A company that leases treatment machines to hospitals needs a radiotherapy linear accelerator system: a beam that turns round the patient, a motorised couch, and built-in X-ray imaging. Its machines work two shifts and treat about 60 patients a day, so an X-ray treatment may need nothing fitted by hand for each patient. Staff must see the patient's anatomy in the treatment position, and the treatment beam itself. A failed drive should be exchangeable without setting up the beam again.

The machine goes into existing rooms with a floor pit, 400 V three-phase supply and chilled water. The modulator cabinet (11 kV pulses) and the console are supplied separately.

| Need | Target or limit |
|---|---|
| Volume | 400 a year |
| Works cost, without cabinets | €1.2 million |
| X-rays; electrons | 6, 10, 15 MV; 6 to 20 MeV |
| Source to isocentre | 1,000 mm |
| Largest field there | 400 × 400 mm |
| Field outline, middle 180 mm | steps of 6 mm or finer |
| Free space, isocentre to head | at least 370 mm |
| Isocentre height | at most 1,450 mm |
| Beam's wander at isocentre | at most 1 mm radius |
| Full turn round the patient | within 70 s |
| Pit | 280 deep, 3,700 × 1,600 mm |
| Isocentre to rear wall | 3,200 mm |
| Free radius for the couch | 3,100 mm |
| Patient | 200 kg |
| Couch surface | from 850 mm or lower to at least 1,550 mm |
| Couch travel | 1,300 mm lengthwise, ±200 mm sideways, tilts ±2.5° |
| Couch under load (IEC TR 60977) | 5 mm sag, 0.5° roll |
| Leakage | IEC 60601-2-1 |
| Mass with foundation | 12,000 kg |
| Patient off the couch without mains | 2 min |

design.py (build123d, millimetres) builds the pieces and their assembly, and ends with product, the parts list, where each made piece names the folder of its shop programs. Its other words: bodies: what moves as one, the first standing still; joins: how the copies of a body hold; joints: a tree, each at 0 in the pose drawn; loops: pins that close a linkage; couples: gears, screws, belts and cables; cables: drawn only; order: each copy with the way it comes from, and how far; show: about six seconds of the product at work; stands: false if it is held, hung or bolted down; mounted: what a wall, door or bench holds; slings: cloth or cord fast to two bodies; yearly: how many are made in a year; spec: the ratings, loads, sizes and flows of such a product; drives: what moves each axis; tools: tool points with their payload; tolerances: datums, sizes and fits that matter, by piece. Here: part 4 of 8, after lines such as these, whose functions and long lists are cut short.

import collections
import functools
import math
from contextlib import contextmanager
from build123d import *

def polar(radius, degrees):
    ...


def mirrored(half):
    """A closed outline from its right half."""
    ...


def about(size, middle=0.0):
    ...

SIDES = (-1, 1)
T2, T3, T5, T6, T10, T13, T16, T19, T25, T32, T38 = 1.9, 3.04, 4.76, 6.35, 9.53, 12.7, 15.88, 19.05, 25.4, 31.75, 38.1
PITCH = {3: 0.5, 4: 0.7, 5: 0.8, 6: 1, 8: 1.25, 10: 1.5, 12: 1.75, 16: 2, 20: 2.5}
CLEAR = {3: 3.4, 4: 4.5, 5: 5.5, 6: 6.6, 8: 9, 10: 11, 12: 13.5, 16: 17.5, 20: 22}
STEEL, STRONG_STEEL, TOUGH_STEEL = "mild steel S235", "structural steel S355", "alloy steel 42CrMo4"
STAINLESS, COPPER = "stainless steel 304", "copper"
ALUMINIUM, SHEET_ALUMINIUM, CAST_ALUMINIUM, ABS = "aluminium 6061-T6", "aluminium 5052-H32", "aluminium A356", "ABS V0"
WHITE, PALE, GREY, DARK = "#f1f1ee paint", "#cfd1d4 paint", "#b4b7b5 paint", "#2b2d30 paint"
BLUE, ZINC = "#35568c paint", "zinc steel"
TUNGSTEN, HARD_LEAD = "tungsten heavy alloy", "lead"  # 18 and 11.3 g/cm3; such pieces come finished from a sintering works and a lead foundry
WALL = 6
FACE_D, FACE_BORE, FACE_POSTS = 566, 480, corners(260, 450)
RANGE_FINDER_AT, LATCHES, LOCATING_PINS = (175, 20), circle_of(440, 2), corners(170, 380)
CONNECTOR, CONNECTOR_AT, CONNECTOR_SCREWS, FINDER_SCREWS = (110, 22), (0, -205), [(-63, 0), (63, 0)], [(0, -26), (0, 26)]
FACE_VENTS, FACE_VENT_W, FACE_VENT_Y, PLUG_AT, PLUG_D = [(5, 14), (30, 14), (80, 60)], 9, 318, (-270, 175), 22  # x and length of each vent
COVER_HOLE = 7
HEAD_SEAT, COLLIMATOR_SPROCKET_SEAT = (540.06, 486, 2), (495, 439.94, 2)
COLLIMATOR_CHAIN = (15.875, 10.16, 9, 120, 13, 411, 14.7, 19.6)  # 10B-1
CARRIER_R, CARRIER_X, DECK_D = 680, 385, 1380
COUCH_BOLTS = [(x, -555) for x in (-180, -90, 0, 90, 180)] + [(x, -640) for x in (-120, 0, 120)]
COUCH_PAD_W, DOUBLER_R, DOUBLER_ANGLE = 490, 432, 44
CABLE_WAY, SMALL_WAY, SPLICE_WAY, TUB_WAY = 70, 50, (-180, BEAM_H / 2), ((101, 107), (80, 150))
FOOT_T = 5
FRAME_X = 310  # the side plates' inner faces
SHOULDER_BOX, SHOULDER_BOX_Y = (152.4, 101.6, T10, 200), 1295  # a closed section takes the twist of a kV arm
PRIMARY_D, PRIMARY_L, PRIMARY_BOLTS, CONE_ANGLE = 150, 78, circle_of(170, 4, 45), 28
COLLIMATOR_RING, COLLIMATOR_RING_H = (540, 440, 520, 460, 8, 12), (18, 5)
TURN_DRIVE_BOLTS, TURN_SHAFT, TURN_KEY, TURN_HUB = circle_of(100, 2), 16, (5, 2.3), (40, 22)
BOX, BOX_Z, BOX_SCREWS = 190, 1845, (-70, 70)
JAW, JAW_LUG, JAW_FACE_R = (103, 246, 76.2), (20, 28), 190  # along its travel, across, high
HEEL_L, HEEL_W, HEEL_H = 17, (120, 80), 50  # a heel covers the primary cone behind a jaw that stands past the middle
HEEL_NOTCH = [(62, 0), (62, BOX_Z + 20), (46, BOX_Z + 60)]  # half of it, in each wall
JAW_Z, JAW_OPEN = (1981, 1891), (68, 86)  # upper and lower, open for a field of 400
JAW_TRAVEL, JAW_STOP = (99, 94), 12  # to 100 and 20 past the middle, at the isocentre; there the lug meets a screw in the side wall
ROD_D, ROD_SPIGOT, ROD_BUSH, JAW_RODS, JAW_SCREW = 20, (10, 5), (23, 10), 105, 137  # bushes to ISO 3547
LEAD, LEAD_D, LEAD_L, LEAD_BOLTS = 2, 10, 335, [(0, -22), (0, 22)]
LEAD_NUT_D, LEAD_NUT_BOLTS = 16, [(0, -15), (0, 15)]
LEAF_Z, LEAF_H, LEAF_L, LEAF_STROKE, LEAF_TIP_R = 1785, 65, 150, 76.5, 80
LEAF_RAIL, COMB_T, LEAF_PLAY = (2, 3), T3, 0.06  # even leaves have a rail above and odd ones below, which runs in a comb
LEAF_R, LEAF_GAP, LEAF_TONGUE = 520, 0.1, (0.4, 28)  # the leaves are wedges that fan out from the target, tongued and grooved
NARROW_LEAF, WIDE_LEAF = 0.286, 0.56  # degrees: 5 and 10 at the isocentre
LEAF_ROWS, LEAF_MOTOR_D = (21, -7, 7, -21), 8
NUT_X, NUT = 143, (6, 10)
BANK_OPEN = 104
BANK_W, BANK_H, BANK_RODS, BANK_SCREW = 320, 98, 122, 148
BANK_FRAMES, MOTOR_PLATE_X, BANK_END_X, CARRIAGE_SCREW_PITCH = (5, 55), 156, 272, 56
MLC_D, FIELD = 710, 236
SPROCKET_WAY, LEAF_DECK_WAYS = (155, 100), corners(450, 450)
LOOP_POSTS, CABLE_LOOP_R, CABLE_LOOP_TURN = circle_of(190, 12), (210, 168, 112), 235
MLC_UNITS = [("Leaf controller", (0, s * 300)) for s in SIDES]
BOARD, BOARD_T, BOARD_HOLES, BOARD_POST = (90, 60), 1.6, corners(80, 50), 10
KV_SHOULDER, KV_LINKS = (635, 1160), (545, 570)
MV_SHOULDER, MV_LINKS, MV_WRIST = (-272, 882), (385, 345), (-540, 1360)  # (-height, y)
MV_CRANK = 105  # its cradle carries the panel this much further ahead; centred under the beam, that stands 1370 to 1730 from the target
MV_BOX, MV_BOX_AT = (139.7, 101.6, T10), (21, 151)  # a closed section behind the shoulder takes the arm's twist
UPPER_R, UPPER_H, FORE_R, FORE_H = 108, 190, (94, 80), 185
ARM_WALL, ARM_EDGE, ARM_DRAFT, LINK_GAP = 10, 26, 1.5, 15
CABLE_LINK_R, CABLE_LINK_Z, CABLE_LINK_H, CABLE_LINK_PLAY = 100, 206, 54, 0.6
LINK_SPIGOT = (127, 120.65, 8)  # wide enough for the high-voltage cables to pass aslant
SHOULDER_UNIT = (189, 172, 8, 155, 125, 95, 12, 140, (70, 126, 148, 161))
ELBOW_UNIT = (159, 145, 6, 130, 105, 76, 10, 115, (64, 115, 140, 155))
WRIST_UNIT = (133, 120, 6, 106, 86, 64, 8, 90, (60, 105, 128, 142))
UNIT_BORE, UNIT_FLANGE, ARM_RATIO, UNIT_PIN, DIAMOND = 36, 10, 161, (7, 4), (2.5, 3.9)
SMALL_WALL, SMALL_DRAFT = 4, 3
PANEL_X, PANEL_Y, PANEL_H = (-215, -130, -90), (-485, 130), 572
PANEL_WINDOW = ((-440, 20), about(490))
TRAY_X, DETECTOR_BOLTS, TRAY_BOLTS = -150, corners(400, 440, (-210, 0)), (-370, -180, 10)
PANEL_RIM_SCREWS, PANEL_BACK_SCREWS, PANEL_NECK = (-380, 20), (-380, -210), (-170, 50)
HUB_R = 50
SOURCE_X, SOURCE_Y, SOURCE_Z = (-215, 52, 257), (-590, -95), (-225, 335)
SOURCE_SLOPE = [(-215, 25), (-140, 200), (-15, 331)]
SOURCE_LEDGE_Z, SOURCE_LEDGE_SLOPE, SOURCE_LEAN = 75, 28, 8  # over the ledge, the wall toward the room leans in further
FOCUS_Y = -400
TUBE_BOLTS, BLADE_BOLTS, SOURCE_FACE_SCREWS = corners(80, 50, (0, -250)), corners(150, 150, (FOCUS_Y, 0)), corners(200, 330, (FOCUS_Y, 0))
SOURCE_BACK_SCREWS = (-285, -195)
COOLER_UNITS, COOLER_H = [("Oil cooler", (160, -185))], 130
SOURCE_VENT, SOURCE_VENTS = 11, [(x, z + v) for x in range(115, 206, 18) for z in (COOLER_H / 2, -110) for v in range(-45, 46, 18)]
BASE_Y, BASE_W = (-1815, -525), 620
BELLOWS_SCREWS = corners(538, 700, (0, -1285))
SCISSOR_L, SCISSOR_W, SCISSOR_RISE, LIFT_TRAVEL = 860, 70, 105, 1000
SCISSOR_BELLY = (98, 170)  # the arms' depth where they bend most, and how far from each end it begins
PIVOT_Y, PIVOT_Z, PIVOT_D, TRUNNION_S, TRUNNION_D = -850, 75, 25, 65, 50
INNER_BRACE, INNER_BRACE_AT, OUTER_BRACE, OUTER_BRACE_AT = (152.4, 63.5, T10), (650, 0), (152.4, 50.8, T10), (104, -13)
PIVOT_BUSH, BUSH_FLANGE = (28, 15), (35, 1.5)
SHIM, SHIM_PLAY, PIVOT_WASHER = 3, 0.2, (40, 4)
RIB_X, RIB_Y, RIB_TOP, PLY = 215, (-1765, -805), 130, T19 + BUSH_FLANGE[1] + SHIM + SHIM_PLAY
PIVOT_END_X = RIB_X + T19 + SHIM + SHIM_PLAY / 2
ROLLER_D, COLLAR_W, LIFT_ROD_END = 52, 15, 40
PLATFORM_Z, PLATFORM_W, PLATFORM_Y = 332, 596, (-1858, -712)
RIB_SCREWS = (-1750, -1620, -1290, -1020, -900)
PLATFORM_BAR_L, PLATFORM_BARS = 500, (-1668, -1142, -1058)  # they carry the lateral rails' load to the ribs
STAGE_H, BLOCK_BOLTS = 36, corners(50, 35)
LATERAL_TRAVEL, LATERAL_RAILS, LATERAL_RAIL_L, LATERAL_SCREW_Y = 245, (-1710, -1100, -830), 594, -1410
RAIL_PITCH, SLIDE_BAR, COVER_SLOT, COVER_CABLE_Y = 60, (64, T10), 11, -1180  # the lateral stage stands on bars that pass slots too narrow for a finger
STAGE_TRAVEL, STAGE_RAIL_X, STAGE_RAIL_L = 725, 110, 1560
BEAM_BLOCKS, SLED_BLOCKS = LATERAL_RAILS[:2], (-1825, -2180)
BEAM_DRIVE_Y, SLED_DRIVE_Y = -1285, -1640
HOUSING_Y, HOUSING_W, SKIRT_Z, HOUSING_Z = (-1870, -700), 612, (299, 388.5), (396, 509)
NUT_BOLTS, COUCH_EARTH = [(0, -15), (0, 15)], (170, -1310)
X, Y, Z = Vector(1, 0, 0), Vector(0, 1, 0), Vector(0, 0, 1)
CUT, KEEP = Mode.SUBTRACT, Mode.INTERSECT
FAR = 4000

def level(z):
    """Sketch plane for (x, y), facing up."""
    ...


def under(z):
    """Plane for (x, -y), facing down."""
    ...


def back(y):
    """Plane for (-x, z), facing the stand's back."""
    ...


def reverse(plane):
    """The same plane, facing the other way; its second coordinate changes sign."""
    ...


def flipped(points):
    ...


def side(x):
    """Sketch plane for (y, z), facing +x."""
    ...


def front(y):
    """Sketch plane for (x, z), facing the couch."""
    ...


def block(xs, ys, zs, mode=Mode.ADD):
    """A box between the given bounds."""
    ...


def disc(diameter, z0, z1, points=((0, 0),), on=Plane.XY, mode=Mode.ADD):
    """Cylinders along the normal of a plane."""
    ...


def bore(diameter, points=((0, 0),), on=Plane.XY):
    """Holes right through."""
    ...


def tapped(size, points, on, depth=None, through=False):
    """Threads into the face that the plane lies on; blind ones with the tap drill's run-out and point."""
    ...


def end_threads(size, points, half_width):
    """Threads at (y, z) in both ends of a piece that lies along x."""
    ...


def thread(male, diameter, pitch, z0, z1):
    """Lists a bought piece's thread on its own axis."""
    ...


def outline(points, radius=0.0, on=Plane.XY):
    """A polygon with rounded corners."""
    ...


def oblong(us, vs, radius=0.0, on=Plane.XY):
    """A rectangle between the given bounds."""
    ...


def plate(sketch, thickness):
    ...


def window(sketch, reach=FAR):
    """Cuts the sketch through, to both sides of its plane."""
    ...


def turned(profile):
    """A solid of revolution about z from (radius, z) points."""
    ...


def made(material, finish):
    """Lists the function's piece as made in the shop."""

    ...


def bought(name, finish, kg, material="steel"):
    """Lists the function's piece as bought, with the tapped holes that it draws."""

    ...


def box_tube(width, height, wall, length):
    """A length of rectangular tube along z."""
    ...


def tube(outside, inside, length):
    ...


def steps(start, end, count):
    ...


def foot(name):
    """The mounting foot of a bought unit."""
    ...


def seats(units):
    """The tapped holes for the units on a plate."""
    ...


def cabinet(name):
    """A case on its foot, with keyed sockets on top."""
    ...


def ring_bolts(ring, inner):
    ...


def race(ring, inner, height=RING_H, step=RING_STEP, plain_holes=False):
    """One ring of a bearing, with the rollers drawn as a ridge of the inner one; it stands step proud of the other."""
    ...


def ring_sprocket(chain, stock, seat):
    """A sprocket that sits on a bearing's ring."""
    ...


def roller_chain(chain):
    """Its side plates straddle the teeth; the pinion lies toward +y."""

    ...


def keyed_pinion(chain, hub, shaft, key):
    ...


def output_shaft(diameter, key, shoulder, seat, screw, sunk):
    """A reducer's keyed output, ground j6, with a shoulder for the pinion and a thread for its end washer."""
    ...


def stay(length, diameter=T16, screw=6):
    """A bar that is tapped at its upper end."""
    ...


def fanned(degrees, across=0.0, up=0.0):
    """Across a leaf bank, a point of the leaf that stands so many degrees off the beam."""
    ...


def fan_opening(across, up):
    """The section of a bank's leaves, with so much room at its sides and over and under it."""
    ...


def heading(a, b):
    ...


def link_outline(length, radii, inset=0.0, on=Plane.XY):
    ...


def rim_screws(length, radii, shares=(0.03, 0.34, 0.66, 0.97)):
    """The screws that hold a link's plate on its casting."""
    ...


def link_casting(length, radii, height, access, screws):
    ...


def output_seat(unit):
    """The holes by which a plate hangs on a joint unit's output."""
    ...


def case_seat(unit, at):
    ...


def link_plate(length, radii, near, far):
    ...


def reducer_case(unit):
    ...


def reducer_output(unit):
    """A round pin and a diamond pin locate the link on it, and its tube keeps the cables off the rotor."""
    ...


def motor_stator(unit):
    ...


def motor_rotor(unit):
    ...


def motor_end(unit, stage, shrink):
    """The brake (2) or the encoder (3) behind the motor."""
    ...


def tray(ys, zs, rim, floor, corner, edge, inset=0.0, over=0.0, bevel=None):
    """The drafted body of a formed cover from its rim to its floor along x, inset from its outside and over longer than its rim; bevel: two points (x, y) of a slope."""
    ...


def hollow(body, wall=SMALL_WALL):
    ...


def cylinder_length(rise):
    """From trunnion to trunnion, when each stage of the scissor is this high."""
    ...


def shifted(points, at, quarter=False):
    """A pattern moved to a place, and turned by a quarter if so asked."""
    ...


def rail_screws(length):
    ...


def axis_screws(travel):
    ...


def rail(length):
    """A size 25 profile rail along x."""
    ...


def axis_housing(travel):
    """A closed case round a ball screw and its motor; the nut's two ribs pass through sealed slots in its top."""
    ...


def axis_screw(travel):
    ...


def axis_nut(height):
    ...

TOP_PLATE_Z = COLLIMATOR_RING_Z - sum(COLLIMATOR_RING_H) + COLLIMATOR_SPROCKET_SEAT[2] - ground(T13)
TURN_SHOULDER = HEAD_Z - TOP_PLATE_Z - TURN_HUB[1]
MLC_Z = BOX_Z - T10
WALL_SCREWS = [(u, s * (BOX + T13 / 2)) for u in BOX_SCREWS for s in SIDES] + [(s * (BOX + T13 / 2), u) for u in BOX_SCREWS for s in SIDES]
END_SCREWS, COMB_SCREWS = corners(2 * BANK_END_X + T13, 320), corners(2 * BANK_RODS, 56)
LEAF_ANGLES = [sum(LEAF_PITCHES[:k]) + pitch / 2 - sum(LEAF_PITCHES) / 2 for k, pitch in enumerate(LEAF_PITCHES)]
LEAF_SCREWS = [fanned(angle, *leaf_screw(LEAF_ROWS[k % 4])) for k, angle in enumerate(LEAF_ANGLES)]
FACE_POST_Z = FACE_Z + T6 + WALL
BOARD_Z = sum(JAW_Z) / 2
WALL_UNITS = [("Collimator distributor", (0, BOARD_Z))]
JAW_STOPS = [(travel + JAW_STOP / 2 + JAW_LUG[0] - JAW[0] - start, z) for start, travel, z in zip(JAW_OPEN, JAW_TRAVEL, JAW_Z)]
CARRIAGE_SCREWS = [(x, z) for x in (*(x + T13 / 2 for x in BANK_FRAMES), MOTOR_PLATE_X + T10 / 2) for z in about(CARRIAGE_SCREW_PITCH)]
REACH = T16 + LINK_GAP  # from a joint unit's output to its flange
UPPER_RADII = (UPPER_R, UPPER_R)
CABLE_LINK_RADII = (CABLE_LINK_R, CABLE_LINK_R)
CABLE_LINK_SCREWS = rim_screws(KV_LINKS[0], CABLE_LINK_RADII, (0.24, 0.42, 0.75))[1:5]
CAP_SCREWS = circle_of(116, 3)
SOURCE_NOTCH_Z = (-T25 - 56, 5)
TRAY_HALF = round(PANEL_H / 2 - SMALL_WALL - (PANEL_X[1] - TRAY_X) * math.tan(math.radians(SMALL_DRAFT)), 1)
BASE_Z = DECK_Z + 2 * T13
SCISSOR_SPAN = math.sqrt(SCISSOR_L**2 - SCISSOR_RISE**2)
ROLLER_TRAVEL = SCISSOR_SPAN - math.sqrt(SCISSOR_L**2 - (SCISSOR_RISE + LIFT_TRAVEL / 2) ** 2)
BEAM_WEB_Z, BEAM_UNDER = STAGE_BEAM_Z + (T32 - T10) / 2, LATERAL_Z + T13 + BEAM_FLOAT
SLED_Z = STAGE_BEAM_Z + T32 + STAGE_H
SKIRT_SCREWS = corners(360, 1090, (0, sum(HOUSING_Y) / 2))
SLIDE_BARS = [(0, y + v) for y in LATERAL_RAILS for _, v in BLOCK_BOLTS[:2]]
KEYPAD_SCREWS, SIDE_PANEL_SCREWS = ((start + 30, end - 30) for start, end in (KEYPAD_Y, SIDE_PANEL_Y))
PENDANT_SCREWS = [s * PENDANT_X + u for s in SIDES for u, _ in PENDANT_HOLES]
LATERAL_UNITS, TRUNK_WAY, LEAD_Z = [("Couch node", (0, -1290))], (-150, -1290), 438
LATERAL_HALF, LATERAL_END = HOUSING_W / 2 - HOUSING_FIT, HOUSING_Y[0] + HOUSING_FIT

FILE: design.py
# Collimator
@bought(COLLIMATOR_BEARING := "sealed thin crossed-roller bearing 540 x 440 x 23", "steel", 5.4)
def make_collimator_outer_ring():
    return race(COLLIMATOR_RING, False, *COLLIMATOR_RING_H)


@bought(COLLIMATOR_BEARING, "steel", 4.9)
def make_collimator_inner_ring():
    return race(COLLIMATOR_RING, True, *COLLIMATOR_RING_H)


@bought(TURN_DRIVE := "servo gearmotor 48 V 200 W, planetary reducer 100:1, brake 1.3 N m, dual encoders", DARK, 3.2)
def make_collimator_gearmotor():
    with BuildPart() as part:
        block(about(126), about(64), (-20, 0))
        for diameter, start, end in ((62, 20, 80), (60, 80, 150), (56, 150, 180), (44, 180, 200)):
            disc(diameter, -end, -start)
        disc(1.2 * TURN_SHAFT, -30, 0, mode=CUT)
        tapped(10, TURN_DRIVE_BOLTS, level(0), 20, through=True)
    return part.part


@bought(TURN_DRIVE, "steel", 0.2)
def make_collimator_drive_shaft():
    return output_shaft(TURN_SHAFT, TURN_KEY, TURN_SHOULDER, TURN_HUB[1], 6, 30)


@made(TOUGH_STEEL, "blackened steel")
def make_collimator_pinion():
    return keyed_pinion(COLLIMATOR_CHAIN, TURN_HUB, TURN_SHAFT, TURN_KEY)


@bought("clamping washer to DIN 6340, 17 x 6.4 x 3", "blackened steel", 0.005)
def make_collimator_drive_washer():
    return tube(17, 6.4, 3)


@bought("shaft end washer 24 x 6.6 x 2", ZINC, 0.007)
def make_small_washer():
    return tube(24, CLEAR[6], 2)


@bought("roller chain 10B-1, 130 links", "blackened steel", 2)
def make_collimator_chain():
    return roller_chain(COLLIMATOR_CHAIN)


@made(STRONG_STEEL, ZINC)
def make_collimator_sprocket():
    with BuildPart() as part:
        ring_sprocket(COLLIMATOR_CHAIN, T13, COLLIMATOR_SPROCKET_SEAT)
        bore(170)
        bore(SMALL_WAY, [SPROCKET_WAY])
        bore(CLEAR[8], ring_bolts(COLLIMATOR_RING, True))
        bore(CLEAR[6], WALL_SCREWS)
        bore(3, LOOP_POSTS)
    return part.part


@made(STEEL, ZINC)
def make_jaw_wall():
    """Four of them close the jaw box, each against the next; each can carry the upper or the lower jaws."""
    with BuildPart() as part:
        plate(oblong((-BOX, BOX + T13), (BOX_Z, TOP_PLATE_Z)), T13)
        window(outline(mirrored(HEEL_NOTCH), 5))
        for z in JAW_Z:
            bore(ROD_SPIGOT[0], [(s * JAW_RODS, z) for s in SIDES])
            bore(CLEAR[12], [(JAW_SCREW, z)])
            bore(4, [(JAW_SCREW + u, z + v) for u, v in LEAD_BOLTS])
        bore(3, [(u, BOARD_Z + v) for u, v in BOARD_HOLES])
        seats(WALL_UNITS)
        bore(JAW_STOP, JAW_STOPS)
        bore(28, [(-165, 1995)])
        tapped(6, [(u, T13 / 2) for u in BOX_SCREWS], front(BOX_Z))
        tapped(6, [(u, T13 / 2) for u in BOX_SCREWS], back(TOP_PLATE_Z))
    return part.part


@bought("collimator jaw of sintered tungsten heavy alloy, ground", "steel", 34, TUNGSTEN)
def make_jaw():
    length, width, height = JAW
    heel = lambda across, up: oblong(about(across), (length, length + HEEL_L - up * math.tan(math.radians(CONE_ANGLE / 2))), on=level(up - height / 2))
    sections = [heel(HEEL_W[0], 0), heel(HEEL_W[1], HEEL_H)]
    with BuildPart() as part:
        block(about(width), (0, length), about(height))
        loft(sections)
        block((-width / 2 - JAW_LUG[1], 0), (length - JAW_LUG[0], length), about(50))
        disc(2 * JAW_FACE_R, -FAR, FAR, [(JAW_FACE_R, 0)], side(0), KEEP)
        bore(ROD_BUSH[0], [(s * JAW_RODS, 0) for s in SIDES], front(0))
        bore(LEAD_NUT_D, [(-JAW_SCREW, 0)], front(0))
        tapped(4, shifted(LEAD_NUT_BOLTS, (-JAW_SCREW, 0)), front(length - JAW_LUG[0]))
    return part.part


@bought("wrapped PTFE-bronze plain bush 20 x 23 x 10", "bronze", 0.008, "bronze")
def make_rod_bush():
    return tube(ROD_BUSH[0] + 0.04, ROD_D, ROD_BUSH[1])


def guide_rod(length, diameter=ROD_D, screw=6):
    with BuildPart() as part:
        disc(diameter - 0.04, -length / 2, length / 2)
        chamfer(part.edges().filter_by(GeomType.CIRCLE), 0.5)
        if screw:
            tapped(screw, [(0, 0)], level(length / 2))
            tapped(screw, [(0, 0)], under(-length / 2))
    return part.part


def spigot_rod(length):
    """A guide rod between two walls; its spigots centre it in their reamed holes."""
    with BuildPart() as part:
        add(guide_rod(length, screw=0))
        add(guide_rod(length + 2 * ROD_SPIGOT[1], ROD_SPIGOT[0], 0))
        for face in (level(length / 2 + ROD_SPIGOT[1]), under(-length / 2 - ROD_SPIGOT[1])):
            tapped(6, [(0, 0)], face)
    return part.part


@bought("hardened guide shaft 20 e6 x 380, ends stepped to 10 and tapped M6", "chrome", 0.93)
def make_jaw_rod():
    return spigot_rod(2 * BOX)


@bought("hardened guide shaft 20 e6 x 544, ends stepped to 10 and tapped M6", "chrome", 1.34)
def make_bank_rod():
    return spigot_rod(2 * BANK_END_X)


@bought(SCREW_DRIVE := "DC servo motor 24 V 30 W, gear 14:1, with encoder, potentiometer, lead screw Tr10 x 2 and preloaded bronze nut", DARK, 0.3)
def make_screw_motor():
    with BuildPart() as part:
        plate(oblong(about(24), about(54), 6), 4)
        disc(32, 0, 44)
        disc(26, 44, 53)
        disc(LEAD_D + 0.1, 0, 15, mode=CUT)
        bore(CLEAR[4], LEAD_BOLTS)
    return part.part


@bought(SCREW_DRIVE, "stainless steel", 0.17)
def make_lead_screw():
    with BuildPart() as part:
        disc(LEAD_D, -LEAD_L, 14.95)
        chamfer(part.edges().sort_by(Axis.Z)[0], 1)
    return part.part


@bought(SCREW_DRIVE, "bronze", 0.05, "bronze")
def make_lead_nut():
    with BuildPart() as part:
        plate(oblong(about(19), about(40), 5), FOOT_T)
        disc(LEAD_NUT_D - 0.1, -12, 16)
        bore(LEAD_D + 0.06)
        bore(CLEAR[4], LEAD_NUT_BOLTS)
    return part.part


@made(ALUMINIUM, "aluminium")
def make_leaf_deck():
    with BuildPart() as part:
        disc(MLC_D, 0, T10)
        window(oblong(about(FIELD), about(FIELD), 20))
        bore(CLEAR[6], WALL_SCREWS[:4] + END_SCREWS + FACE_POSTS)
        bore(SMALL_WAY, LEAF_DECK_WAYS)
        seats(MLC_UNITS)
    return part.part


def bank_plate(thickness):
    """A plate across a leaf carriage, on its two rods."""
    plate(oblong(about(BANK_W), about(BANK_H)), thickness)
    bore(CLEAR[12], [(-BANK_SCREW, 0)])
    end_threads(4, [(z, thickness / 2) for z in about(CARRIAGE_SCREW_PITCH)], BANK_W / 2)


def leaf_frame(rod_hole, screw_hole):
    with BuildPart() as part:
        bank_plate(T13)
        bore(rod_hole, [(s * BANK_RODS, 0) for s in SIDES])
        bore(screw_hole, [(BANK_SCREW, 0)])
        bore(6, COMB_SCREWS)
        with BuildSketch(mode=Mode.PRIVATE) as opening:
            add(fan_opening(1.7, LEAF_RAIL[1] + 1.5))
            fillet(opening.vertices(), 4.2)
        window(opening.sketch)
    return part.part


@made(STEEL, ZINC)
def make_carriage_front_frame():
    return leaf_frame(ROD_BUSH[0], CLEAR[12])


@made(STEEL, ZINC)
def make_carriage_nut_frame():
    with BuildPart() as part:
        add(leaf_frame(CLEAR[ROD_D], LEAD_NUT_D))
        bore(4, shifted(LEAD_NUT_BOLTS, (BANK_SCREW, 0)))
    return part.part


@made("phosphor bronze", "bronze")
def make_leaf_comb():
    opening = fan_opening(LEAF_TONGUE[0] / 2 + LEAF_PLAY, LEAF_PLAY)
    with BuildPart() as part:
        with BuildSketch():
            RectangleRounded(2 * BANK_RODS + 28, BANK_H, 5)
            add(opening, mode=CUT)
            with Locations(*opening.vertices()):
                Circle(1.6, mode=CUT)  # reliefs for the cutter
            for k, angle in enumerate(LEAF_ANGLES):
                with Locations(fanned(angle, -LEAF_TONGUE[0] / 2, (-1) ** k * LEAF_H / 2)):
                    SlotOverall(2 * (LEAF_RAIL[1] + LEAF_PLAY), LEAF_RAIL[0] + LEAF_PLAY, rotation=90 + angle, mode=CUT)
        extrude(amount=COMB_T)
        bore(CLEAR[ROD_D], [(s * BANK_RODS, 0) for s in SIDES])
        bore(CLEAR[6], COMB_SCREWS)
    return part.part


@made(ALUMINIUM, "aluminium")
def make_leaf_motor_plate():
    with BuildPart() as part:
        bank_plate(T10)
        bore(CLEAR[12], [(BANK_SCREW, 0)])
        bore(ROD_BUSH[0], [(s * BANK_RODS, 0) for s in SIDES])
        bore(6, LEAF_SCREWS)
    return part.part


@made(SHEET_ALUMINIUM, "aluminium")
def make_carriage_side():
    with BuildPart() as part:
        plate(oblong((0, BANK_END_X - BANK_OPEN - 0.2), about(BANK_H - 10), 3), T3)
        bore(CLEAR[4], CARRIAGE_SCREWS)
    return part.part


@made(ALUMINIUM, "aluminium")
def make_bank_end():
    with BuildPart() as part:
        plate(oblong(about(BANK_W + 24), (-BANK_H / 2, MLC_Z - LEAF_Z)), T13)
        window(oblong(about(220), about(66), 3))
        bore(ROD_SPIGOT[0], [(s * BANK_RODS, 0) for s in SIDES])
        bore(CLEAR[12], [(BANK_SCREW, 0)])
        bore(4, [(BANK_SCREW + u, v) for u, v in LEAD_BOLTS])
        tapped(6, [(y, T13 / 2) for _, y in END_SCREWS[:2]], back(MLC_Z - LEAF_Z))
    return part.part


def leaf(pitch, row):
    """A wedge along x with tongue, groove and rail, a round tip that is bevelled to find its way, and a slot for its screw and nut."""
    half = lambda z: (LEAF_R - z) * math.tan(math.radians(pitch / 2)) - LEAF_GAP / 2
    step, top = LEAF_TONGUE[0] / 2, LEAF_H / 2

    def cheek(s):
        band = (LEAF_TONGUE[1] - s * 2 * LEAF_GAP) / 2
        return [(s * half(s * z) + shift, s * z) for z, shift in ((-top, -step), (-band, -step), (-band, step), (band, step), (band, -step), (top, -step))]

    with BuildPart() as part:
        with BuildSketch(side(0)):
            add(outline(cheek(1) + cheek(-1)))
            with Locations((-step, math.copysign(top, row))):
                SlotOverall(2 * LEAF_RAIL[1], LEAF_RAIL[0], rotation=90)
        extrude(amount=LEAF_L, dir=X)
        bevel = [(0.01, half(0) - 0.6), (4, half(0) + 0.5), (-20, half(0) + 0.5)]
        revolve(outline(bevel + flipped(bevel[::-1])).rotate(tip := Axis((LEAF_TIP_R, 0, 0), Y), -45), tip, 90, mode=CUT)
        window(oblong((NUT_X - LEAF_STROKE - 10, FAR), about(2.6, row), on=front(0)))
        window(oblong(about(NUT[0], NUT_X), about(NUT[1], row), on=front(0)))
    return part.part


def leaf_name(width, row):
    return f"collimator leaf of sintered tungsten heavy alloy, wire-eroded, {width} mm at the isocentre, screw row {row}"


@bought(leaf_name(5, 1), "steel", 0.43, TUNGSTEN)
def make_narrow_leaf_outer_row():
    return leaf(NARROW_LEAF, LEAF_ROWS[0])


@bought(leaf_name(5, 4), "steel", 0.43, TUNGSTEN)
def make_narrow_leaf_lower_outer_row():
    return leaf(NARROW_LEAF, LEAF_ROWS[3])


@bought(leaf_name(5, 3), "steel", 0.43, TUNGSTEN)
def make_narrow_leaf_inner_row():
    return leaf(NARROW_LEAF, LEAF_ROWS[2])


@bought(leaf_name(5, 2), "steel", 0.43, TUNGSTEN)
def make_narrow_leaf_lower_inner_row():
    return leaf(NARROW_LEAF, LEAF_ROWS[1])


@bought(leaf_name(10, 1), "steel", 0.85, TUNGSTEN)
def make_wide_leaf_outer_row():
    return leaf(WIDE_LEAF, LEAF_ROWS[0])


@bought(leaf_name(10, 4), "steel", 0.85, TUNGSTEN)
def make_wide_leaf_lower_outer_row():
    return leaf(WIDE_LEAF, LEAF_ROWS[3])


@bought(leaf_name(10, 3), "steel", 0.85, TUNGSTEN)
def make_wide_leaf_inner_row():
    return leaf(WIDE_LEAF, LEAF_ROWS[2])


@bought(leaf_name(10, 2), "steel", 0.85, TUNGSTEN)
def make_wide_leaf_lower_inner_row():
    return leaf(WIDE_LEAF, LEAF_ROWS[1])


@bought(LEAF_DRIVE := "leaf actuator: coreless servo motor 8 mm 12 V 1.5 W, gear 16:1, encoder, lead screw and T-nut", "stainless steel", 0.013)
def make_leaf_motor():
    with BuildPart() as part:
        tip = NUT_X - LEAF_STROKE - 6 - MOTOR_PLATE_X - T10
        turned([(0, tip), (0.3, tip), (0.8, tip + 1), (0.8, -8), (3, -8), (3, 0), (LEAF_MOTOR_D / 2, 0), (LEAF_MOTOR_D / 2, 42), (0, 42)])
        hex_socket(3, 42, 3)
    thread(True, 6, PITCH[6], 0, -8)
    return part.part


@bought(LEAF_DRIVE, "white plastic", 0.0002, "acetal")
def make_leaf_nut():
    with BuildPart() as part:
        Box(2.2, NUT[1] - LEAF_PLAY, NUT[0] - LEAF_PLAY)
        bore(1.66)
    return part.part


@bought("60-channel leaf servo controller 24 V 10 A", "#1f5a3a paint", 0.8, "aluminium")
def make_leaf_controller():
    return cabinet("Leaf controller")


@bought("24 V distribution box 32 A with RS-485 hub, and five outlets fused at 3 x 3 A and 2 x 10 A", DARK, 0.4, "plastic")
def make_collimator_distributor():
    return cabinet("Collimator distributor")


@made("FR4", "green")
def make_axis_board():
    with BuildPart() as part:
        plate(oblong(about(BOARD[0]), about(BOARD[1])), BOARD_T)
        bore(3.2, BOARD_HOLES)
    return part.part


@bought("nylon spacer 6 x 3.2 x 10", "white plastic", 0.0003, "nylon")
def make_board_spacer():
    return tube(6, 3.2, BOARD_POST)


@made(ALUMINIUM, "aluminium")
def make_faceplate_post():
    with BuildPart() as part:
        add(stay(MLC_Z - FACE_POST_Z))
        tapped(6, [(0, 0)], under(0), 16)
    return part.part


@made(ALUMINIUM, "#857d74 paint")
def make_faceplate():
    with BuildPart() as part:
        disc(FACE_D, 0, T6)
        window(oblong(about(FIELD), about(FIELD), 24))
        window(oblong(*map(about, CONNECTOR, CONNECTOR_AT), 6))
        bore(34, [RANGE_FINDER_AT])
        bore(16, LATCHES)
        bore(8, LOCATING_PINS)
        bore(CLEAR[5], shifted(CONNECTOR_SCREWS, CONNECTOR_AT) + shifted(FINDER_SCREWS, RANGE_FINDER_AT))
        bore(CLEAR[6], FACE_POSTS)
    return part.part


@bought("accessory interlock connector 24 V, ten spring contacts", "#7a2f2a plastic", 0.08, "plastic")
def make_accessory_connector():
    with BuildPart() as part:
        plate(oblong(about(CONNECTOR[0] + 28), about(CONNECTOR[1] + 6), 4), 16)
        extrude(oblong(*(about(size - 0.6) for size in CONNECTOR), 6), 4, dir=-Z)
        disc(4, -T6 - 1, 0, [(u, v) for u in steps(-40, 40, 4) for v in about(10)])
        tapped(5, CONNECTOR_SCREWS, under(0))
    return part.part


@bought("optical range finder: LED scale projector 24 V 5 W", "black plastic", 0.06, "aluminium")
def make_range_finder():
    with BuildPart() as part:
        plate(oblong(about(40), about(66), 12), 8)
        disc(33.4, -T6, 0)
        disc(26, -T6, 2 - T6, mode=CUT)
        tapped(5, FINDER_SCREWS, under(0), 8, through=True)
    return part.part


@bought("ball-lock receiver bush M16 for accessory mounts", "blackened steel", 0.015)
def make_accessory_latch():
    with BuildPart() as part:
        turned([(4, -8), (8, -8), (8, 0), (11, 0), (11, 2), (10, 3), (4, 3)])
        hex_socket(10, 3, 4)
    thread(True, 16, PITCH[16], 0, -8)
    return part.part


@bought("screw-in locating pin 12 x 6, M8", "stainless steel", 0.008)
def make_locating_pin():
    with BuildPart() as part:
        turned([(0, -7), (4, -7), (4, 0), (6, 0), (6, 4), (4.5, 6), (0, 6)])
        hex_socket(5, 6, 4)
    thread(True, 8, PITCH[8], 0, -7)
    return part.part


@bought("rubber blanking plug 22", "black rubber", 0.004, "rubber EPDM")
def make_blanking_plug():
    with BuildPart() as part:
        disc(PLUG_D - 0.2, -WALL, 0)
        disc(PLUG_D + 4, 0, 2)
    return part.part


@made("PET", "clear")
def make_crosshair_window():
    with BuildPart() as part:
        plate(oblong(about(FIELD + 30), about(FIELD + 30), 30), 0.5)
    return part.part


# Imaging arms
def joint_unit_name(size, torque, watts, brake):
    return f"hollow cycloidal reducer size {size}, {torque} N m, {ARM_RATIO}:1, sealed crossed-roller bearing, servo motor 48 V {watts} W, brake {brake} N m, dual encoders"


@bought(SHOULDER_DRIVE := joint_unit_name(100, 1000, 400, 10), "steel", 7)
def make_shoulder_reducer():
    return reducer_case(SHOULDER_UNIT)


@bought(SHOULDER_DRIVE, "steel", 4.2)
def make_shoulder_output():
    return reducer_output(SHOULDER_UNIT)


@bought(SHOULDER_DRIVE, DARK, 4)
def make_shoulder_stator():
    return motor_stator(SHOULDER_UNIT)


@bought(SHOULDER_DRIVE, "steel", 1.9)
def make_shoulder_rotor():
    return motor_rotor(SHOULDER_UNIT)


@bought(SHOULDER_DRIVE, ZINC, 1.6)
def make_shoulder_brake():
    return motor_end(SHOULDER_UNIT, 2, 8)


@bought(SHOULDER_DRIVE, BLUE, 0.3)
def make_shoulder_encoder():
    return motor_end(SHOULDER_UNIT, 3, 18)


@bought(ELBOW_DRIVE := joint_unit_name(60, 600, 300, 6), "steel", 4.6)
def make_elbow_reducer():
    return reducer_case(ELBOW_UNIT)


@bought(ELBOW_DRIVE, "steel", 2.8)
def make_elbow_output():
    return reducer_output(ELBOW_UNIT)


@bought(ELBOW_DRIVE, DARK, 2.3)
def make_elbow_stator():
    return motor_stator(ELBOW_UNIT)


@bought(ELBOW_DRIVE, "steel", 1.2)
def make_elbow_rotor():
    return motor_rotor(ELBOW_UNIT)


@bought(ELBOW_DRIVE, ZINC, 1.1)
def make_elbow_brake():
    return motor_end(ELBOW_UNIT, 2, 8)


@bought(ELBOW_DRIVE, BLUE, 0.25)
def make_elbow_encoder():
    return motor_end(ELBOW_UNIT, 3, 18)


@bought(WRIST_DRIVE := joint_unit_name(25, 245, 150, 3), "steel", 2.9)
def make_wrist_reducer():
    return reducer_case(WRIST_UNIT)


@bought(WRIST_DRIVE, "steel", 1.7)
def make_wrist_output():
    return reducer_output(WRIST_UNIT)


@bought(WRIST_DRIVE, DARK, 1.2)
def make_wrist_stator():
    return motor_stator(WRIST_UNIT)


@bought(WRIST_DRIVE, "steel", 0.8)
def make_wrist_rotor():
    return motor_rotor(WRIST_UNIT)


@bought(WRIST_DRIVE, ZINC, 0.6)
def make_wrist_brake():
    return motor_end(WRIST_UNIT, 2, 8)


@bought(WRIST_DRIVE, BLUE, 0.15)
def make_wrist_encoder():
    return motor_end(WRIST_UNIT, 3, 18)


@made(STRONG_STEEL, GREY)
def make_shoulder_bracket():
    x, y = KV_SHOULDER
    with BuildPart() as part:
        plate(outline([(FRAME_X + T19, y + 36), (x - 170, y + 20), (x - 50, y - 81), (x + 65, y + 70), (x - 105, y + 235), (FRAME_X + T19, y + 420)]), T19)
        disc(194, 0, T19, [KV_SHOULDER])
        case_seat(SHOULDER_UNIT, KV_SHOULDER)
    return part.part


@made(STRONG_STEEL, GREY)
def make_shoulder_box():
    return box_tube(*SHOULDER_BOX)


@made(STRONG_STEEL, GREY)
def make_shoulder_gusset():
    """It closes the box, and runs on beside the joint."""
    width, height = SHOULDER_BOX[:2]
    with BuildPart() as part:
        plate(outline([(-185, 0), (width / 2, 0), (width / 2, height), (-width / 2, height), (-185, 25)]), T10)
    return part.part

@made(STRONG_STEEL, GREY)
def make_mv_bracket():
    with BuildPart() as part:
        top, rear = MV_BOX_AT[0] - MV_BOX[0] / 2 - 6, MV_BOX_AT[1] + MV_BOX[1] / 2 + 6
        plate(outline([(-115, -100), (97, -100), (97, rear), (top, rear), (-115, 105)], 10), T19)
        case_seat(SHOULDER_UNIT, (0, 0))
    return part.part


@made(STRONG_STEEL, GREY)
def make_mv_bracket_box():
    return box_tube(*MV_BOX, FRAME_X - REACH)


@made(STRONG_STEEL, GREY)
def make_mv_bracket_rib():
    with BuildPart() as part:
        plate(outline([(REACH, -90), (FRAME_X, -70), (FRAME_X, 100), (REACH, 90)]), T16)
    return part.part


@made(CAST_ALUMINIUM, WHITE)
def make_upper_arm():
    return link_casting(KV_LINKS[0], UPPER_RADII, UPPER_H - T16, 124, rim_screws(KV_LINKS[0], UPPER_RADII))


@made(CAST_ALUMINIUM, WHITE)
def make_mv_upper_arm():
    return link_casting(MV_LINKS[0], UPPER_RADII, UPPER_H - T16, 124, rim_screws(MV_LINKS[0], UPPER_RADII))


def forearm(length):
    with BuildPart() as part:
        add(link_casting(length, FORE_R, FORE_H - T16, 98, rim_screws(length, FORE_R)))
        bore(5, CAP_SCREWS)
    return part.part


@made(CAST_ALUMINIUM, WHITE)
def make_forearm():
    return forearm(KV_LINKS[1])


@made(CAST_ALUMINIUM, WHITE)
def make_mv_forearm():
    return forearm(MV_LINKS[1])


@made(ALUMINIUM, WHITE)
def make_upper_arm_plate():
    return link_plate(KV_LINKS[0], UPPER_RADII, SHOULDER_UNIT, ELBOW_UNIT)


@made(ALUMINIUM, WHITE)
def make_mv_upper_arm_plate():
    return link_plate(MV_LINKS[0], UPPER_RADII, SHOULDER_UNIT, ELBOW_UNIT)


@made(ALUMINIUM, WHITE)
def make_forearm_plate():
    return link_plate(KV_LINKS[1], FORE_R, ELBOW_UNIT, WRIST_UNIT)


@made(ALUMINIUM, WHITE)
def make_mv_forearm_plate():
    return link_plate(MV_LINKS[1], FORE_R, ELBOW_UNIT, WRIST_UNIT)


@made(SHEET_ALUMINIUM, WHITE)
def make_elbow_cap():
    with BuildPart() as part:
        disc(132, 0, T3)
        bore(CLEAR[5], CAP_SCREWS)
    return part.part


@made(ALUMINIUM, "aluminium")
def make_cable_link_pivot():
    seat = CABLE_LINK_Z - LINK_GAP - FORE_H + T6 + CABLE_LINK_PLAY
    with BuildPart() as part:
        turned([(40, 0), (64.35, 0), (64.85, 0.5), (64.85, seat), (72, seat), (72, seat + 5), (40, seat + 5)])
        bore(CLEAR[5], CAP_SCREWS)
    return part.part


@made("acetal (POM)", "black plastic")
def make_cable_link_washer():
    return tube(150, 130, CABLE_LINK_Z - LINK_GAP - FORE_H)


@made(ALUMINIUM, WHITE)
def make_cable_link_plate():
    with BuildPart() as part:
        plate(link_outline(KV_LINKS[0], CABLE_LINK_RADII), T6)
        bore(130, [(KV_LINKS[0], 0)])
        with BuildSketch(), Locations((-100, 0)):
            SlotCenterToCenter(200, LINK_SPIGOT[0] + 0.4)
        extrude(amount=T6, mode=CUT)
        bore(CLEAR[5], CABLE_LINK_SCREWS)
    return part.part


@made(CAST_ALUMINIUM, WHITE)
def make_cable_link():
    return link_casting(KV_LINKS[0], CABLE_LINK_RADII, CABLE_LINK_H - T6, 0, CABLE_LINK_SCREWS)


@made(STRONG_STEEL, GREY)
def make_cable_link_bracket():
    x, y = KV_SHOULDER
    with BuildPart() as part:
        plate(outline([(FRAME_X + T19, y + 40), (x - 10, y - 45), (x + 45, y - 25), (x + 35, y + 40), (FRAME_X + T19, y + 130)]), T6)
        disc(LINK_SPIGOT[0] + 30, 0, T6, [KV_SHOULDER])
        bore(LINK_SPIGOT[1] - 1, [KV_SHOULDER])
    return part.part


@made(STEEL, GREY)
def make_cable_link_spigot():
    return tube(*LINK_SPIGOT)


def neck_lean(crank):
    """The direction of a cradle's neck, from the panel to the wrist."""
    return heading((PANEL_X[2], sum(PANEL_NECK) / 2), (0, crank))


def panel_cradle(crank):
    with BuildPart() as part:
        plate(oblong((TRAY_X + T10, PANEL_X[2] - SMALL_WALL), (-400 - crank, HUB_R - crank)), T25)
        (near, far), (u, v) = (y - crank for y in PANEL_NECK), polar(HUB_R - 1, neck_lean(crank) - 90)
        plate(outline([(PANEL_X[1], near), (PANEL_X[2], near), (u, v), (-u, -v), (PANEL_X[2], far), (PANEL_X[1], far)]), T25)
        disc(2 * HUB_R, 0, T25)
        output_seat(WRIST_UNIT)
        tapped(8, [(y - crank, -T25 / 2) for y in TRAY_BOLTS], reverse(side(TRAY_X + T10)))
        tapped(6, [(y - crank, T25 / 2) for y in PANEL_BACK_SCREWS], side(PANEL_X[2] - SMALL_WALL))
    return part.part


@made(ALUMINIUM, WHITE)
def make_panel_cradle():
    return panel_cradle(0)


@made(ALUMINIUM, WHITE)
def make_mv_cradle():
    return panel_cradle(MV_CRANK)


@made(ALUMINIUM, "aluminium")
def make_panel_tray():
    with BuildPart() as part:
        plate(oblong((PANEL_Y[0] + 30, PANEL_Y[1] - 70), about(2 * TRAY_HALF), 30), T10)
        for s in SIDES:
            window(oblong((-370, -50), (s * 50, s * 230), 30))
        bore(CLEAR[6], DETECTOR_BOLTS)
        bore(CLEAR[8], [(y, -T25 / 2) for y in TRAY_BOLTS])
        tapped(5, [(y, T10 / 2) for y in PANEL_RIM_SCREWS], front(-TRAY_HALF))
        tapped(5, [(-y, T10 / 2) for y in PANEL_RIM_SCREWS], back(TRAY_HALF))
    return part.part


def detector():
    with BuildPart() as part:
        depth = TRAY_X - PANEL_X[0]
        disc(24, 0, -12, DETECTOR_BOLTS)
        block((PANEL_WINDOW[0][0] - 10, PANEL_WINDOW[0][1] + 10), about(510), (-10, SMALL_WALL + 1 - depth))
        extrude(oblong(*((a + 1, b - 1) for a, b in PANEL_WINDOW), 8, level(-20)), depth - 20.5, dir=-Z)
        tapped(6, DETECTOR_BOLTS, level(0))
    return part.part


@bought("amorphous silicon kV flat panel 400 x 300 with grid, 24 V 30 W", "#8f9dba plastic", 9, "aluminium")
def make_kv_detector():
    return detector()


@bought("amorphous silicon MV flat panel 430 x 430, 24 V 30 W", "#f1f1ee plastic", 14, "aluminium")
def make_mv_detector():
    return detector()


def panel_front_body(inset, over):
    return tray(PANEL_Y, about(PANEL_H), PANEL_X[1] - 1, PANEL_X[0], 28, 14, inset, over)


def panel_back_body(inset, over):
    """It is bevelled toward the wrist's end, to pass the forearm."""
    rim, floor = PANEL_X[1:]
    return tray(PANEL_Y, about(PANEL_H), rim, floor, 28, 14, inset, over, ((floor, HUB_R + 12), (rim + 6, PANEL_Y[1])))


@made(ABS, WHITE)
def make_panel_front():
    with BuildPart() as part:
        hollow(panel_front_body)
        window(oblong(*PANEL_WINDOW, 8, side(0)))
        bore(COVER_HOLE, [(TRAY_X + T10 / 2, y) for y in PANEL_RIM_SCREWS])
    return part.part


@made(ABS, WHITE)
def make_panel_back():
    with BuildPart() as part:
        hollow(panel_back_body)
        window(oblong((PANEL_NECK[0] - 10, PANEL_NECK[1] + 6), (-T25 - 24, 5), 8, side(0)))
        bore(COVER_HOLE, [(y, -T25 / 2) for y in PANEL_BACK_SCREWS], side(0))
    return part.part


@made(ALUMINIUM, WHITE)
def make_source_cradle():
    with BuildPart() as part:
        wing = SOURCE_X[0] + SMALL_WALL
        plate(outline([(HUB_R, 0), (-HUB_R, 0), (-HUB_R, -140), (wing, -180), (wing, -300), (HUB_R + 5, -300), (240, -240), (240, -130), (HUB_R, -130)]), T25)
        disc(2 * HUB_R, 0, T25)
        output_seat(WRIST_UNIT)
        bore(10, TUBE_BOLTS)
        seats(COOLER_UNITS)
        tapped(6, [(y, -T25 / 2) for y in SOURCE_BACK_SCREWS], reverse(side(wing)))
    return part.part


@bought("rotating-anode X-ray tube 140 kV in its oil-filled housing, with stator, thermal switch and oil ports", "#d9d4c4 paint", 26)
def make_xray_tube():
    with BuildPart() as part:
        disc(170, -190, 230, [(0, FOCUS_Y)])
        block(about(110), (FOCUS_Y, -210), (0, 20))
        block((0, 100), about(180, FOCUS_Y), about(180))
        disc(50, 0, -140, [(0, -140), (0, 180)], front(FOCUS_Y))
        disc(22, 0, -105, [(30, -60), (72, 65)], front(FOCUS_Y))  # the socket for stator and switch, and the oil's inlet
        disc(22, 230, 245, [(30, FOCUS_Y)])
        bore(CLEAR[10], TUBE_BOLTS)
        tapped(6, BLADE_BOLTS, side(100))
    return part.part


@bought("oil-to-air cooler 400 W for an X-ray tube, with pump, flow switch and guarded fan 24 V 25 W", "aluminium", 2.5, "aluminium")
def make_oil_cooler():
    with BuildPart() as part:
        foot("Oil cooler")
        block(about(124), (-60, 45), (0, COOLER_H))
        disc(120, 45, 75, [(0, COOLER_H / 2 + 1)], back(0))
        disc(112, 70, 75, [(0, COOLER_H / 2 + 1)], back(0), CUT)
    return part.part


@bought("motorised kV blade collimator with filter changer 24 V", DARK, 9)
def make_blade_unit():
    with BuildPart() as part:
        end = SOURCE_X[2] - SMALL_WALL
        block((100, 108), about(180, FOCUS_Y), about(180))
        block((108, end - 20), about(120, FOCUS_Y), about(360))
        for s in SIDES:
            block((end - 24, end), about(230, FOCUS_Y), (s * 120, s * 180))
        bore(CLEAR[6], BLADE_BOLTS, side(0))
        tapped(6, SOURCE_FACE_SCREWS, side(end))
    return part.part


def source_front_body(inset, over):
    return tray(SOURCE_Y, SOURCE_Z, SOURCE_X[1] + 1, SOURCE_X[2], 60, 16, inset, over)


def source_tray(inset, over, lean, set_in=0):
    """Its upper edge falls away in an arc, within the gantry's swept circle; lean is the draft of the wall toward the room."""
    floor, rim, _ = SOURCE_X
    less = lambda angle: inset - over * math.tan(math.radians(angle))
    arc, mouth = Edge.make_three_point_arc(*SOURCE_SLOPE), side(rim + over)
    with BuildPart() as part:
        ys, zs = (SOURCE_Y[0] + less(lean) + set_in, SOURCE_Y[1] - less(SMALL_DRAFT)), (SOURCE_Z[0] + less(SMALL_DRAFT), SOURCE_Z[1] - less(SMALL_DRAFT))
        extrude(oblong(ys, zs, on=mouth), rim + over - floor - inset, dir=-X)
        draft(part.faces().filter_by(Axis.X, reverse=True).sort_by(Axis.Y)[1:], reverse(mouth), SMALL_DRAFT)
        draft(part.faces().sort_by(Axis.Y)[0], reverse(mouth), lean)
        with BuildSketch(front(0)):
            add(oblong((-FAR, SOURCE_SLOPE[2][0] + 40), (SOURCE_SLOPE[0][1] - 20, FAR)))
            with Locations(arc.arc_center):
                Circle(arc.radius - inset, mode=CUT)
        extrude(amount=FAR, mode=CUT)
        across = part.edges().filter_by(Axis.Y).filter_by(lambda e: e.center().X < rim - 1)
        fillet(across.sort_by(Axis.Z)[0], 130 - inset)
        fillet([e for e in part.edges().filter_by(Axis.Y) if e.center().X < rim - 1 and e.center().Z > -50], 130 - inset)
        fillet([e for f in part.faces() if abs(f.normal_at().Y) > 0.9 for e in f.edges() if e.center().X < rim + over - 1], 60 - inset)
    return part.part


def source_back_body(inset, over):
    ledge = Plane((0, SOURCE_Y[0], SOURCE_LEDGE_Z), X, (0, *polar(1, -SOURCE_LEDGE_SLOPE))).offset(inset)
    with BuildPart() as part:
        add(source_tray(inset, over, SMALL_DRAFT, 1))
        split(bisect_by=ledge)
        block((-FAR, FAR), (SOURCE_Y[0] + 130, FAR), (-FAR, FAR), CUT)
        add(source_tray(inset, over, SOURCE_LEAN))
    return part.part


@made(ABS, WHITE)
def make_source_front():
    with BuildPart() as part:
        hollow(source_front_body)
        window(oblong(about(140, FOCUS_Y), about(200), 12, side(0)))
        bore(COVER_HOLE, SOURCE_FACE_SCREWS, side(0))
        disc(SOURCE_VENT, 0, 25, SOURCE_VENTS, front(SOURCE_Y[1]), CUT)
    return part.part


@made(ABS, WHITE)
def make_source_back():
    with BuildPart() as part:
        hollow(source_back_body)
        block((-SOURCE_X[1], FAR), about(80, SOURCE_Y[1]), SOURCE_NOTCH_Z, CUT)
        bore(COVER_HOLE, [(y, -T25 / 2) for y in SOURCE_BACK_SCREWS], side(0))
    return part.part


@made("acrylic", "black plastic")
def make_source_face():
    with BuildPart() as part:
        plate(oblong((SOURCE_Y[0] + 32, SOURCE_Y[1] - 32), (SOURCE_Z[0] + 32, SOURCE_Z[1] - 90), 30), 6)
        bore(COVER_HOLE, SOURCE_FACE_SCREWS)
    return part.part


# Couch
@made(STEEL, GREY)
def make_couch_pad():
    with BuildPart() as part:
        plate(oblong(about(COUCH_PAD_W), (-FAR, -456), 12), T13)
        disc(2 * CARRIER_R, 0, T13, mode=KEEP)
        bore(CLEAR[16], COUCH_BOLTS)
        bore(SMALL_WAY, [(0, -510)])
    return part.part


@made(STRONG_STEEL, GREY)
def make_couch_base():
    with BuildPart() as part:
        plate(oblong(about(BASE_W), BASE_Y, 70), T25)
        window(oblong(about(340), (-1720, -900), 60))
        bore(CLEAR[16], COUCH_BOLTS)
    return part.part


def scissor_seats(z):
    """The fixed pivot and the rollers' track in a rib."""
    bore(PIVOT_D, [(PIVOT_Y, z)])
    with BuildSketch() as track, Locations((PIVOT_Y - SCISSOR_SPAN + ROLLER_TRAVEL / 2, z)):
        SlotCenterToCenter(ROLLER_TRAVEL + 6, ROLLER_D + 0.2)
    window(track.sketch)


@made(STRONG_STEEL, GREY)
def make_base_rib():
    with BuildPart() as part:
        plate(outline([(RIB_Y[0], BASE_Z + T25), (-550, BASE_Z + T25), (-550, 54), (-715, RIB_TOP), (RIB_Y[0], RIB_TOP)]), T19)
        scissor_seats(PIVOT_Z)
    return part.part


@made(STRONG_STEEL, GREY)
def make_platform_rib():
    with BuildPart() as part:
        plate(oblong(RIB_Y, (PLATFORM_Z - 92, PLATFORM_Z), 4), T19)
        scissor_seats(PIVOT_Z + 2 * SCISSOR_RISE)
        tapped(8, [(-y, T19 / 2) for y in RIB_SCREWS], back(PLATFORM_Z), 10)
    return part.part


@made(STRONG_STEEL, DARK)
def make_scissor_arm():
    depth, run = SCISSOR_BELLY
    edge = [(0, SCISSOR_W / 2), (run, depth / 2), (SCISSOR_L - run, depth / 2), (SCISSOR_L, SCISSOR_W / 2)]
    with BuildPart() as part:
        plate(outline(edge + flipped(edge[::-1])), T19)
        disc(SCISSOR_W, 0, T19, [(0, 0), (SCISSOR_L, 0)])
        bore(PIVOT_BUSH[0], [(s, 0) for s in (0, TRUNNION_S, SCISSOR_L / 2, SCISSOR_L)])
    return part.part


@bought("flanged PTFE-bronze plain bush 25 x 28 x 16.5", "bronze", 0.02, "bronze")
def make_pivot_bush():
    with BuildPart() as part:
        disc(PIVOT_BUSH[0] + 0.04, -PIVOT_BUSH[1], 0)
        disc(BUSH_FLANGE[0], 0, BUSH_FLANGE[1])
        bore(PIVOT_D)
    return part.part


@made(STEEL, DARK)
def make_inner_brace():
    return box_tube(*INNER_BRACE, 2 * (RIB_X - 2 * PLY))


@made(STEEL, DARK)
def make_outer_brace():
    return box_tube(*OUTER_BRACE, 2 * (RIB_X - PLY))


@made(TOUGH_STEEL, "steel")
def make_trunnion_shaft():
    shoulder, pin, body = RIB_X - 2 * PLY, PIVOT_D / 2 - 0.02, TRUNNION_D / 2 - 0.03
    half = [(body, shoulder - 1), (body - 1, shoulder), (pin, shoulder), (pin, shoulder + 17), (pin - 1, shoulder + 18), (0, shoulder + 18)]
    with BuildPart() as part:
        turned([(r, -z + 0.5) for r, z in reversed(half)] + [(r, z - 0.5) for r, z in half])
    return part.part


@made(STEEL, ZINC)
def make_trunnion_spacer():
    return tube(57.15, 51.15, RIB_X - 2 * PLY - 30.3)


@bought("hardened shaft 25 e6 x 474.3, ends tapped M10", "chrome", 1.8)
def make_long_pivot():
    return guide_rod(2 * PIVOT_END_X, PIVOT_D, 10)


@bought("hardened shaft 25 e6 x 420.6", "chrome", 1.6)
def make_short_pivot():
    return guide_rod(2 * (RIB_X - PLY + T19), PIVOT_D, 0)


@bought("shaft clamp collar 25 x 45 x 15", "blackened steel", 0.12)
def make_pivot_collar():
    return tube(45, PIVOT_D - 0.04, COLLAR_W)


@bought("shaft end washer 40 x 11 x 4", ZINC, 0.036)
def make_pivot_washer():
    return tube(PIVOT_WASHER[0], CLEAR[10], PIVOT_WASHER[1])


@bought("pack of shim rings to DIN 988, 25 x 35, 3 thick as drawn", "steel", 0.011)
def make_pivot_shim():
    return tube(BUSH_FLANGE[0], PIVOT_D, SHIM)


@bought("spacer ring 25 x 35 x 11.5", "steel", 0.042)
def make_roller_spacer():
    return tube(BUSH_FLANGE[0], PIVOT_D, 11.5)


@bought("sealed needle track roller NA2205, 25 x 52 x 18", "steel", 0.21)
def make_track_roller():
    return tube(ROLLER_D, PIVOT_D, 18)


@bought(LIFT_DRIVE := "electric cylinder 40 kN with split eyes, stroke 485, ball screw 32 x 10 with safety nut, servo 400 V 1000 W, reducer 24:1, brake 5 N m, dual encoders", DARK, 19)
def make_lift_cylinder():
    with BuildPart() as part:
        disc(80, -30, 30, on=side(0))
        disc(60, 0, 60)
        disc(68, 50, cylinder_length(SCISSOR_RISE) - 42)
        block((-36, 140), about(72), (45, 95))
        disc(72, 95, 255, [(100, 0)])
        disc(45, LIFT_ROD_END, FAR, mode=CUT)
        bore(TRUNNION_D, on=side(0))
    return part.part


@bought(LIFT_DRIVE, "chrome", 6)
def make_lift_rod():
    length = cylinder_length(SCISSOR_RISE)
    with BuildPart() as part:
        disc(44.9, LIFT_ROD_END, length)
        disc(80, -30, 30, [(0, length)], side(0))
        bore(TRUNNION_D, [(0, length)], side(0))
    return part.part


@made(STRONG_STEEL, GREY)
def make_lift_platform():
    with BuildPart() as part:
        plate(oblong(about(PLATFORM_W), PLATFORM_Y, 75), T13)
        window(oblong(about(340), (-1230, -1165), 30))
        bore(CABLE_WAY, [TRUNK_WAY])
        bore(CLEAR[8], [(s * (RIB_X + T19 / 2), y) for s in SIDES for y in RIB_SCREWS])
        bore(COVER_HOLE, BELLOWS_SCREWS)
        bore(6, [p for y in LATERAL_RAILS for p in shifted(rail_screws(LATERAL_RAIL_L), (0, y))])
        bore(5, shifted(axis_screws(2 * LATERAL_TRAVEL), (0, LATERAL_SCREW_Y)))
        seats(LATERAL_UNITS)
        bore(6, SKIRT_SCREWS + [COUCH_EARTH])
    return part.part


@made(STRONG_STEEL, GREY)
def make_platform_bar():
    with BuildPart() as part:
        block(about(PLATFORM_BAR_L), about(T19), (0, T38))
    return part.part


@bought("couch control node with five servo drives 48 V 6 A peak, brake outputs, safe torque off and stop loop terminals", BLUE, 1.2, "aluminium")
def make_couch_node():
    return cabinet("Couch node")


@bought("profile rail size 25 x 594", "steel", 1.9)
def make_lateral_rail():
    return rail(LATERAL_RAIL_L)


@bought("profile rail size 25 x 1560", "steel", 5)
def make_stage_rail():
    return rail(STAGE_RAIL_L)


@bought("long guide block for profile rail size 25", "steel", 0.6)
def make_guide_block():
    with BuildPart() as part:
        block(about(100), about(48), (5.5, STAGE_H))
        window(outline(mirrored([(11.55, 0), (11.55, 8), (8.55, 11), (8.55, 14), (11.55, 17), (11.55, 22.05)]), on=side(0)))
        tapped(6, BLOCK_BOLTS, level(STAGE_H))
    return part.part


@bought(LATERAL_DRIVE := "enclosed ball screw axis 16 x 10, stroke 490, servo 48 V 100 W, reducer 12:1, brake, dual encoders", "aluminium", 3.5)
def make_lateral_drive():
    return axis_housing(2 * LATERAL_TRAVEL)


@bought(LATERAL_DRIVE, "steel", 0.9)
def make_lateral_ball_screw():
    return axis_screw(2 * LATERAL_TRAVEL)


@bought(LATERAL_DRIVE, "steel", 0.4)
def make_lateral_ball_nut():
    return axis_nut(STAGE_H + T16)


@bought(STAGE_DRIVE := "enclosed ball screw axis 16 x 10, stroke 725, servo 48 V 100 W, reducer 12:1, brake, dual encoders", "aluminium", 4.4)
def make_stage_drive():
    return axis_housing(STAGE_TRAVEL)


@bought(STAGE_DRIVE, "steel", 1.3)
def make_stage_ball_screw():
    return axis_screw(STAGE_TRAVEL)


@bought(STAGE_DRIVE, "steel", 0.4)
def make_stage_ball_nut():
    return axis_nut(SLED_Z - BEAM_WEB_Z - T10)


def block_bolts(ys):
    return [p for s in SIDES for y in ys for p in shifted(BLOCK_BOLTS, (s * STAGE_RAIL_X, y), True)]


@made(ALUMINIUM, "aluminium")
def make_lateral_plate():
    with BuildPart() as part:
        plate(oblong(about(2 * LATERAL_HALF), (LATERAL_END, HOUSING_Y[1] - 8), 78), T13)
        bore(24, [(48, COVER_CABLE_Y)])
        bore(CLEAR[6], [p for y in LATERAL_RAILS for p in shifted(BLOCK_BOLTS, (0, y))] + block_bolts(BEAM_BLOCKS))
        bore(CLEAR[5], shifted(NUT_BOLTS, (0, LATERAL_SCREW_Y)))
        disc(11, T13 - 6.5, T13, [p for y in LATERAL_RAILS for p in shifted(BLOCK_BOLTS, (0, y))] + shifted(NUT_BOLTS, (0, LATERAL_SCREW_Y)), mode=CUT)
        bore(5, shifted(axis_screws(STAGE_TRAVEL), (0, BEAM_DRIVE_Y), True))
        end_threads(6, [(y, T13 / 2) for y in KEYPAD_SCREWS + SIDE_PANEL_SCREWS], LATERAL_HALF)
        tapped(6, [(x, T13 / 2) for x in PENDANT_SCREWS], front(LATERAL_END))
    return part.part


@made(STEEL, ZINC)
def make_slide_bar():
    with BuildPart() as part:
        plate(oblong(*map(about, SLIDE_BAR)), T16)
        bore(CLEAR[6], [(u, 0) for u, _ in BLOCK_BOLTS[::2]])
    return part.part


@made(STAINLESS, "stainless steel")
def make_lateral_cover():
    """It closes the skirt, where the housing moves off it."""
    with BuildPart() as part:
        plate(oblong(about(HOUSING_W), (HOUSING_Y[0] + 20, HOUSING_Y[1] - 20), 66), T3)
        for _, y in SLIDE_BARS + shifted(NUT_BOLTS, (0, LATERAL_SCREW_Y)):
            window(oblong(about(2 * LATERAL_TRAVEL + SLIDE_BAR[0] + 10), about(COVER_SLOT, y), 2))
        window(oblong(about(PLATFORM_W), about(COVER_SLOT, COVER_CABLE_Y), 2))
        bore(CLEAR[6], SKIRT_SCREWS)
    return part.part
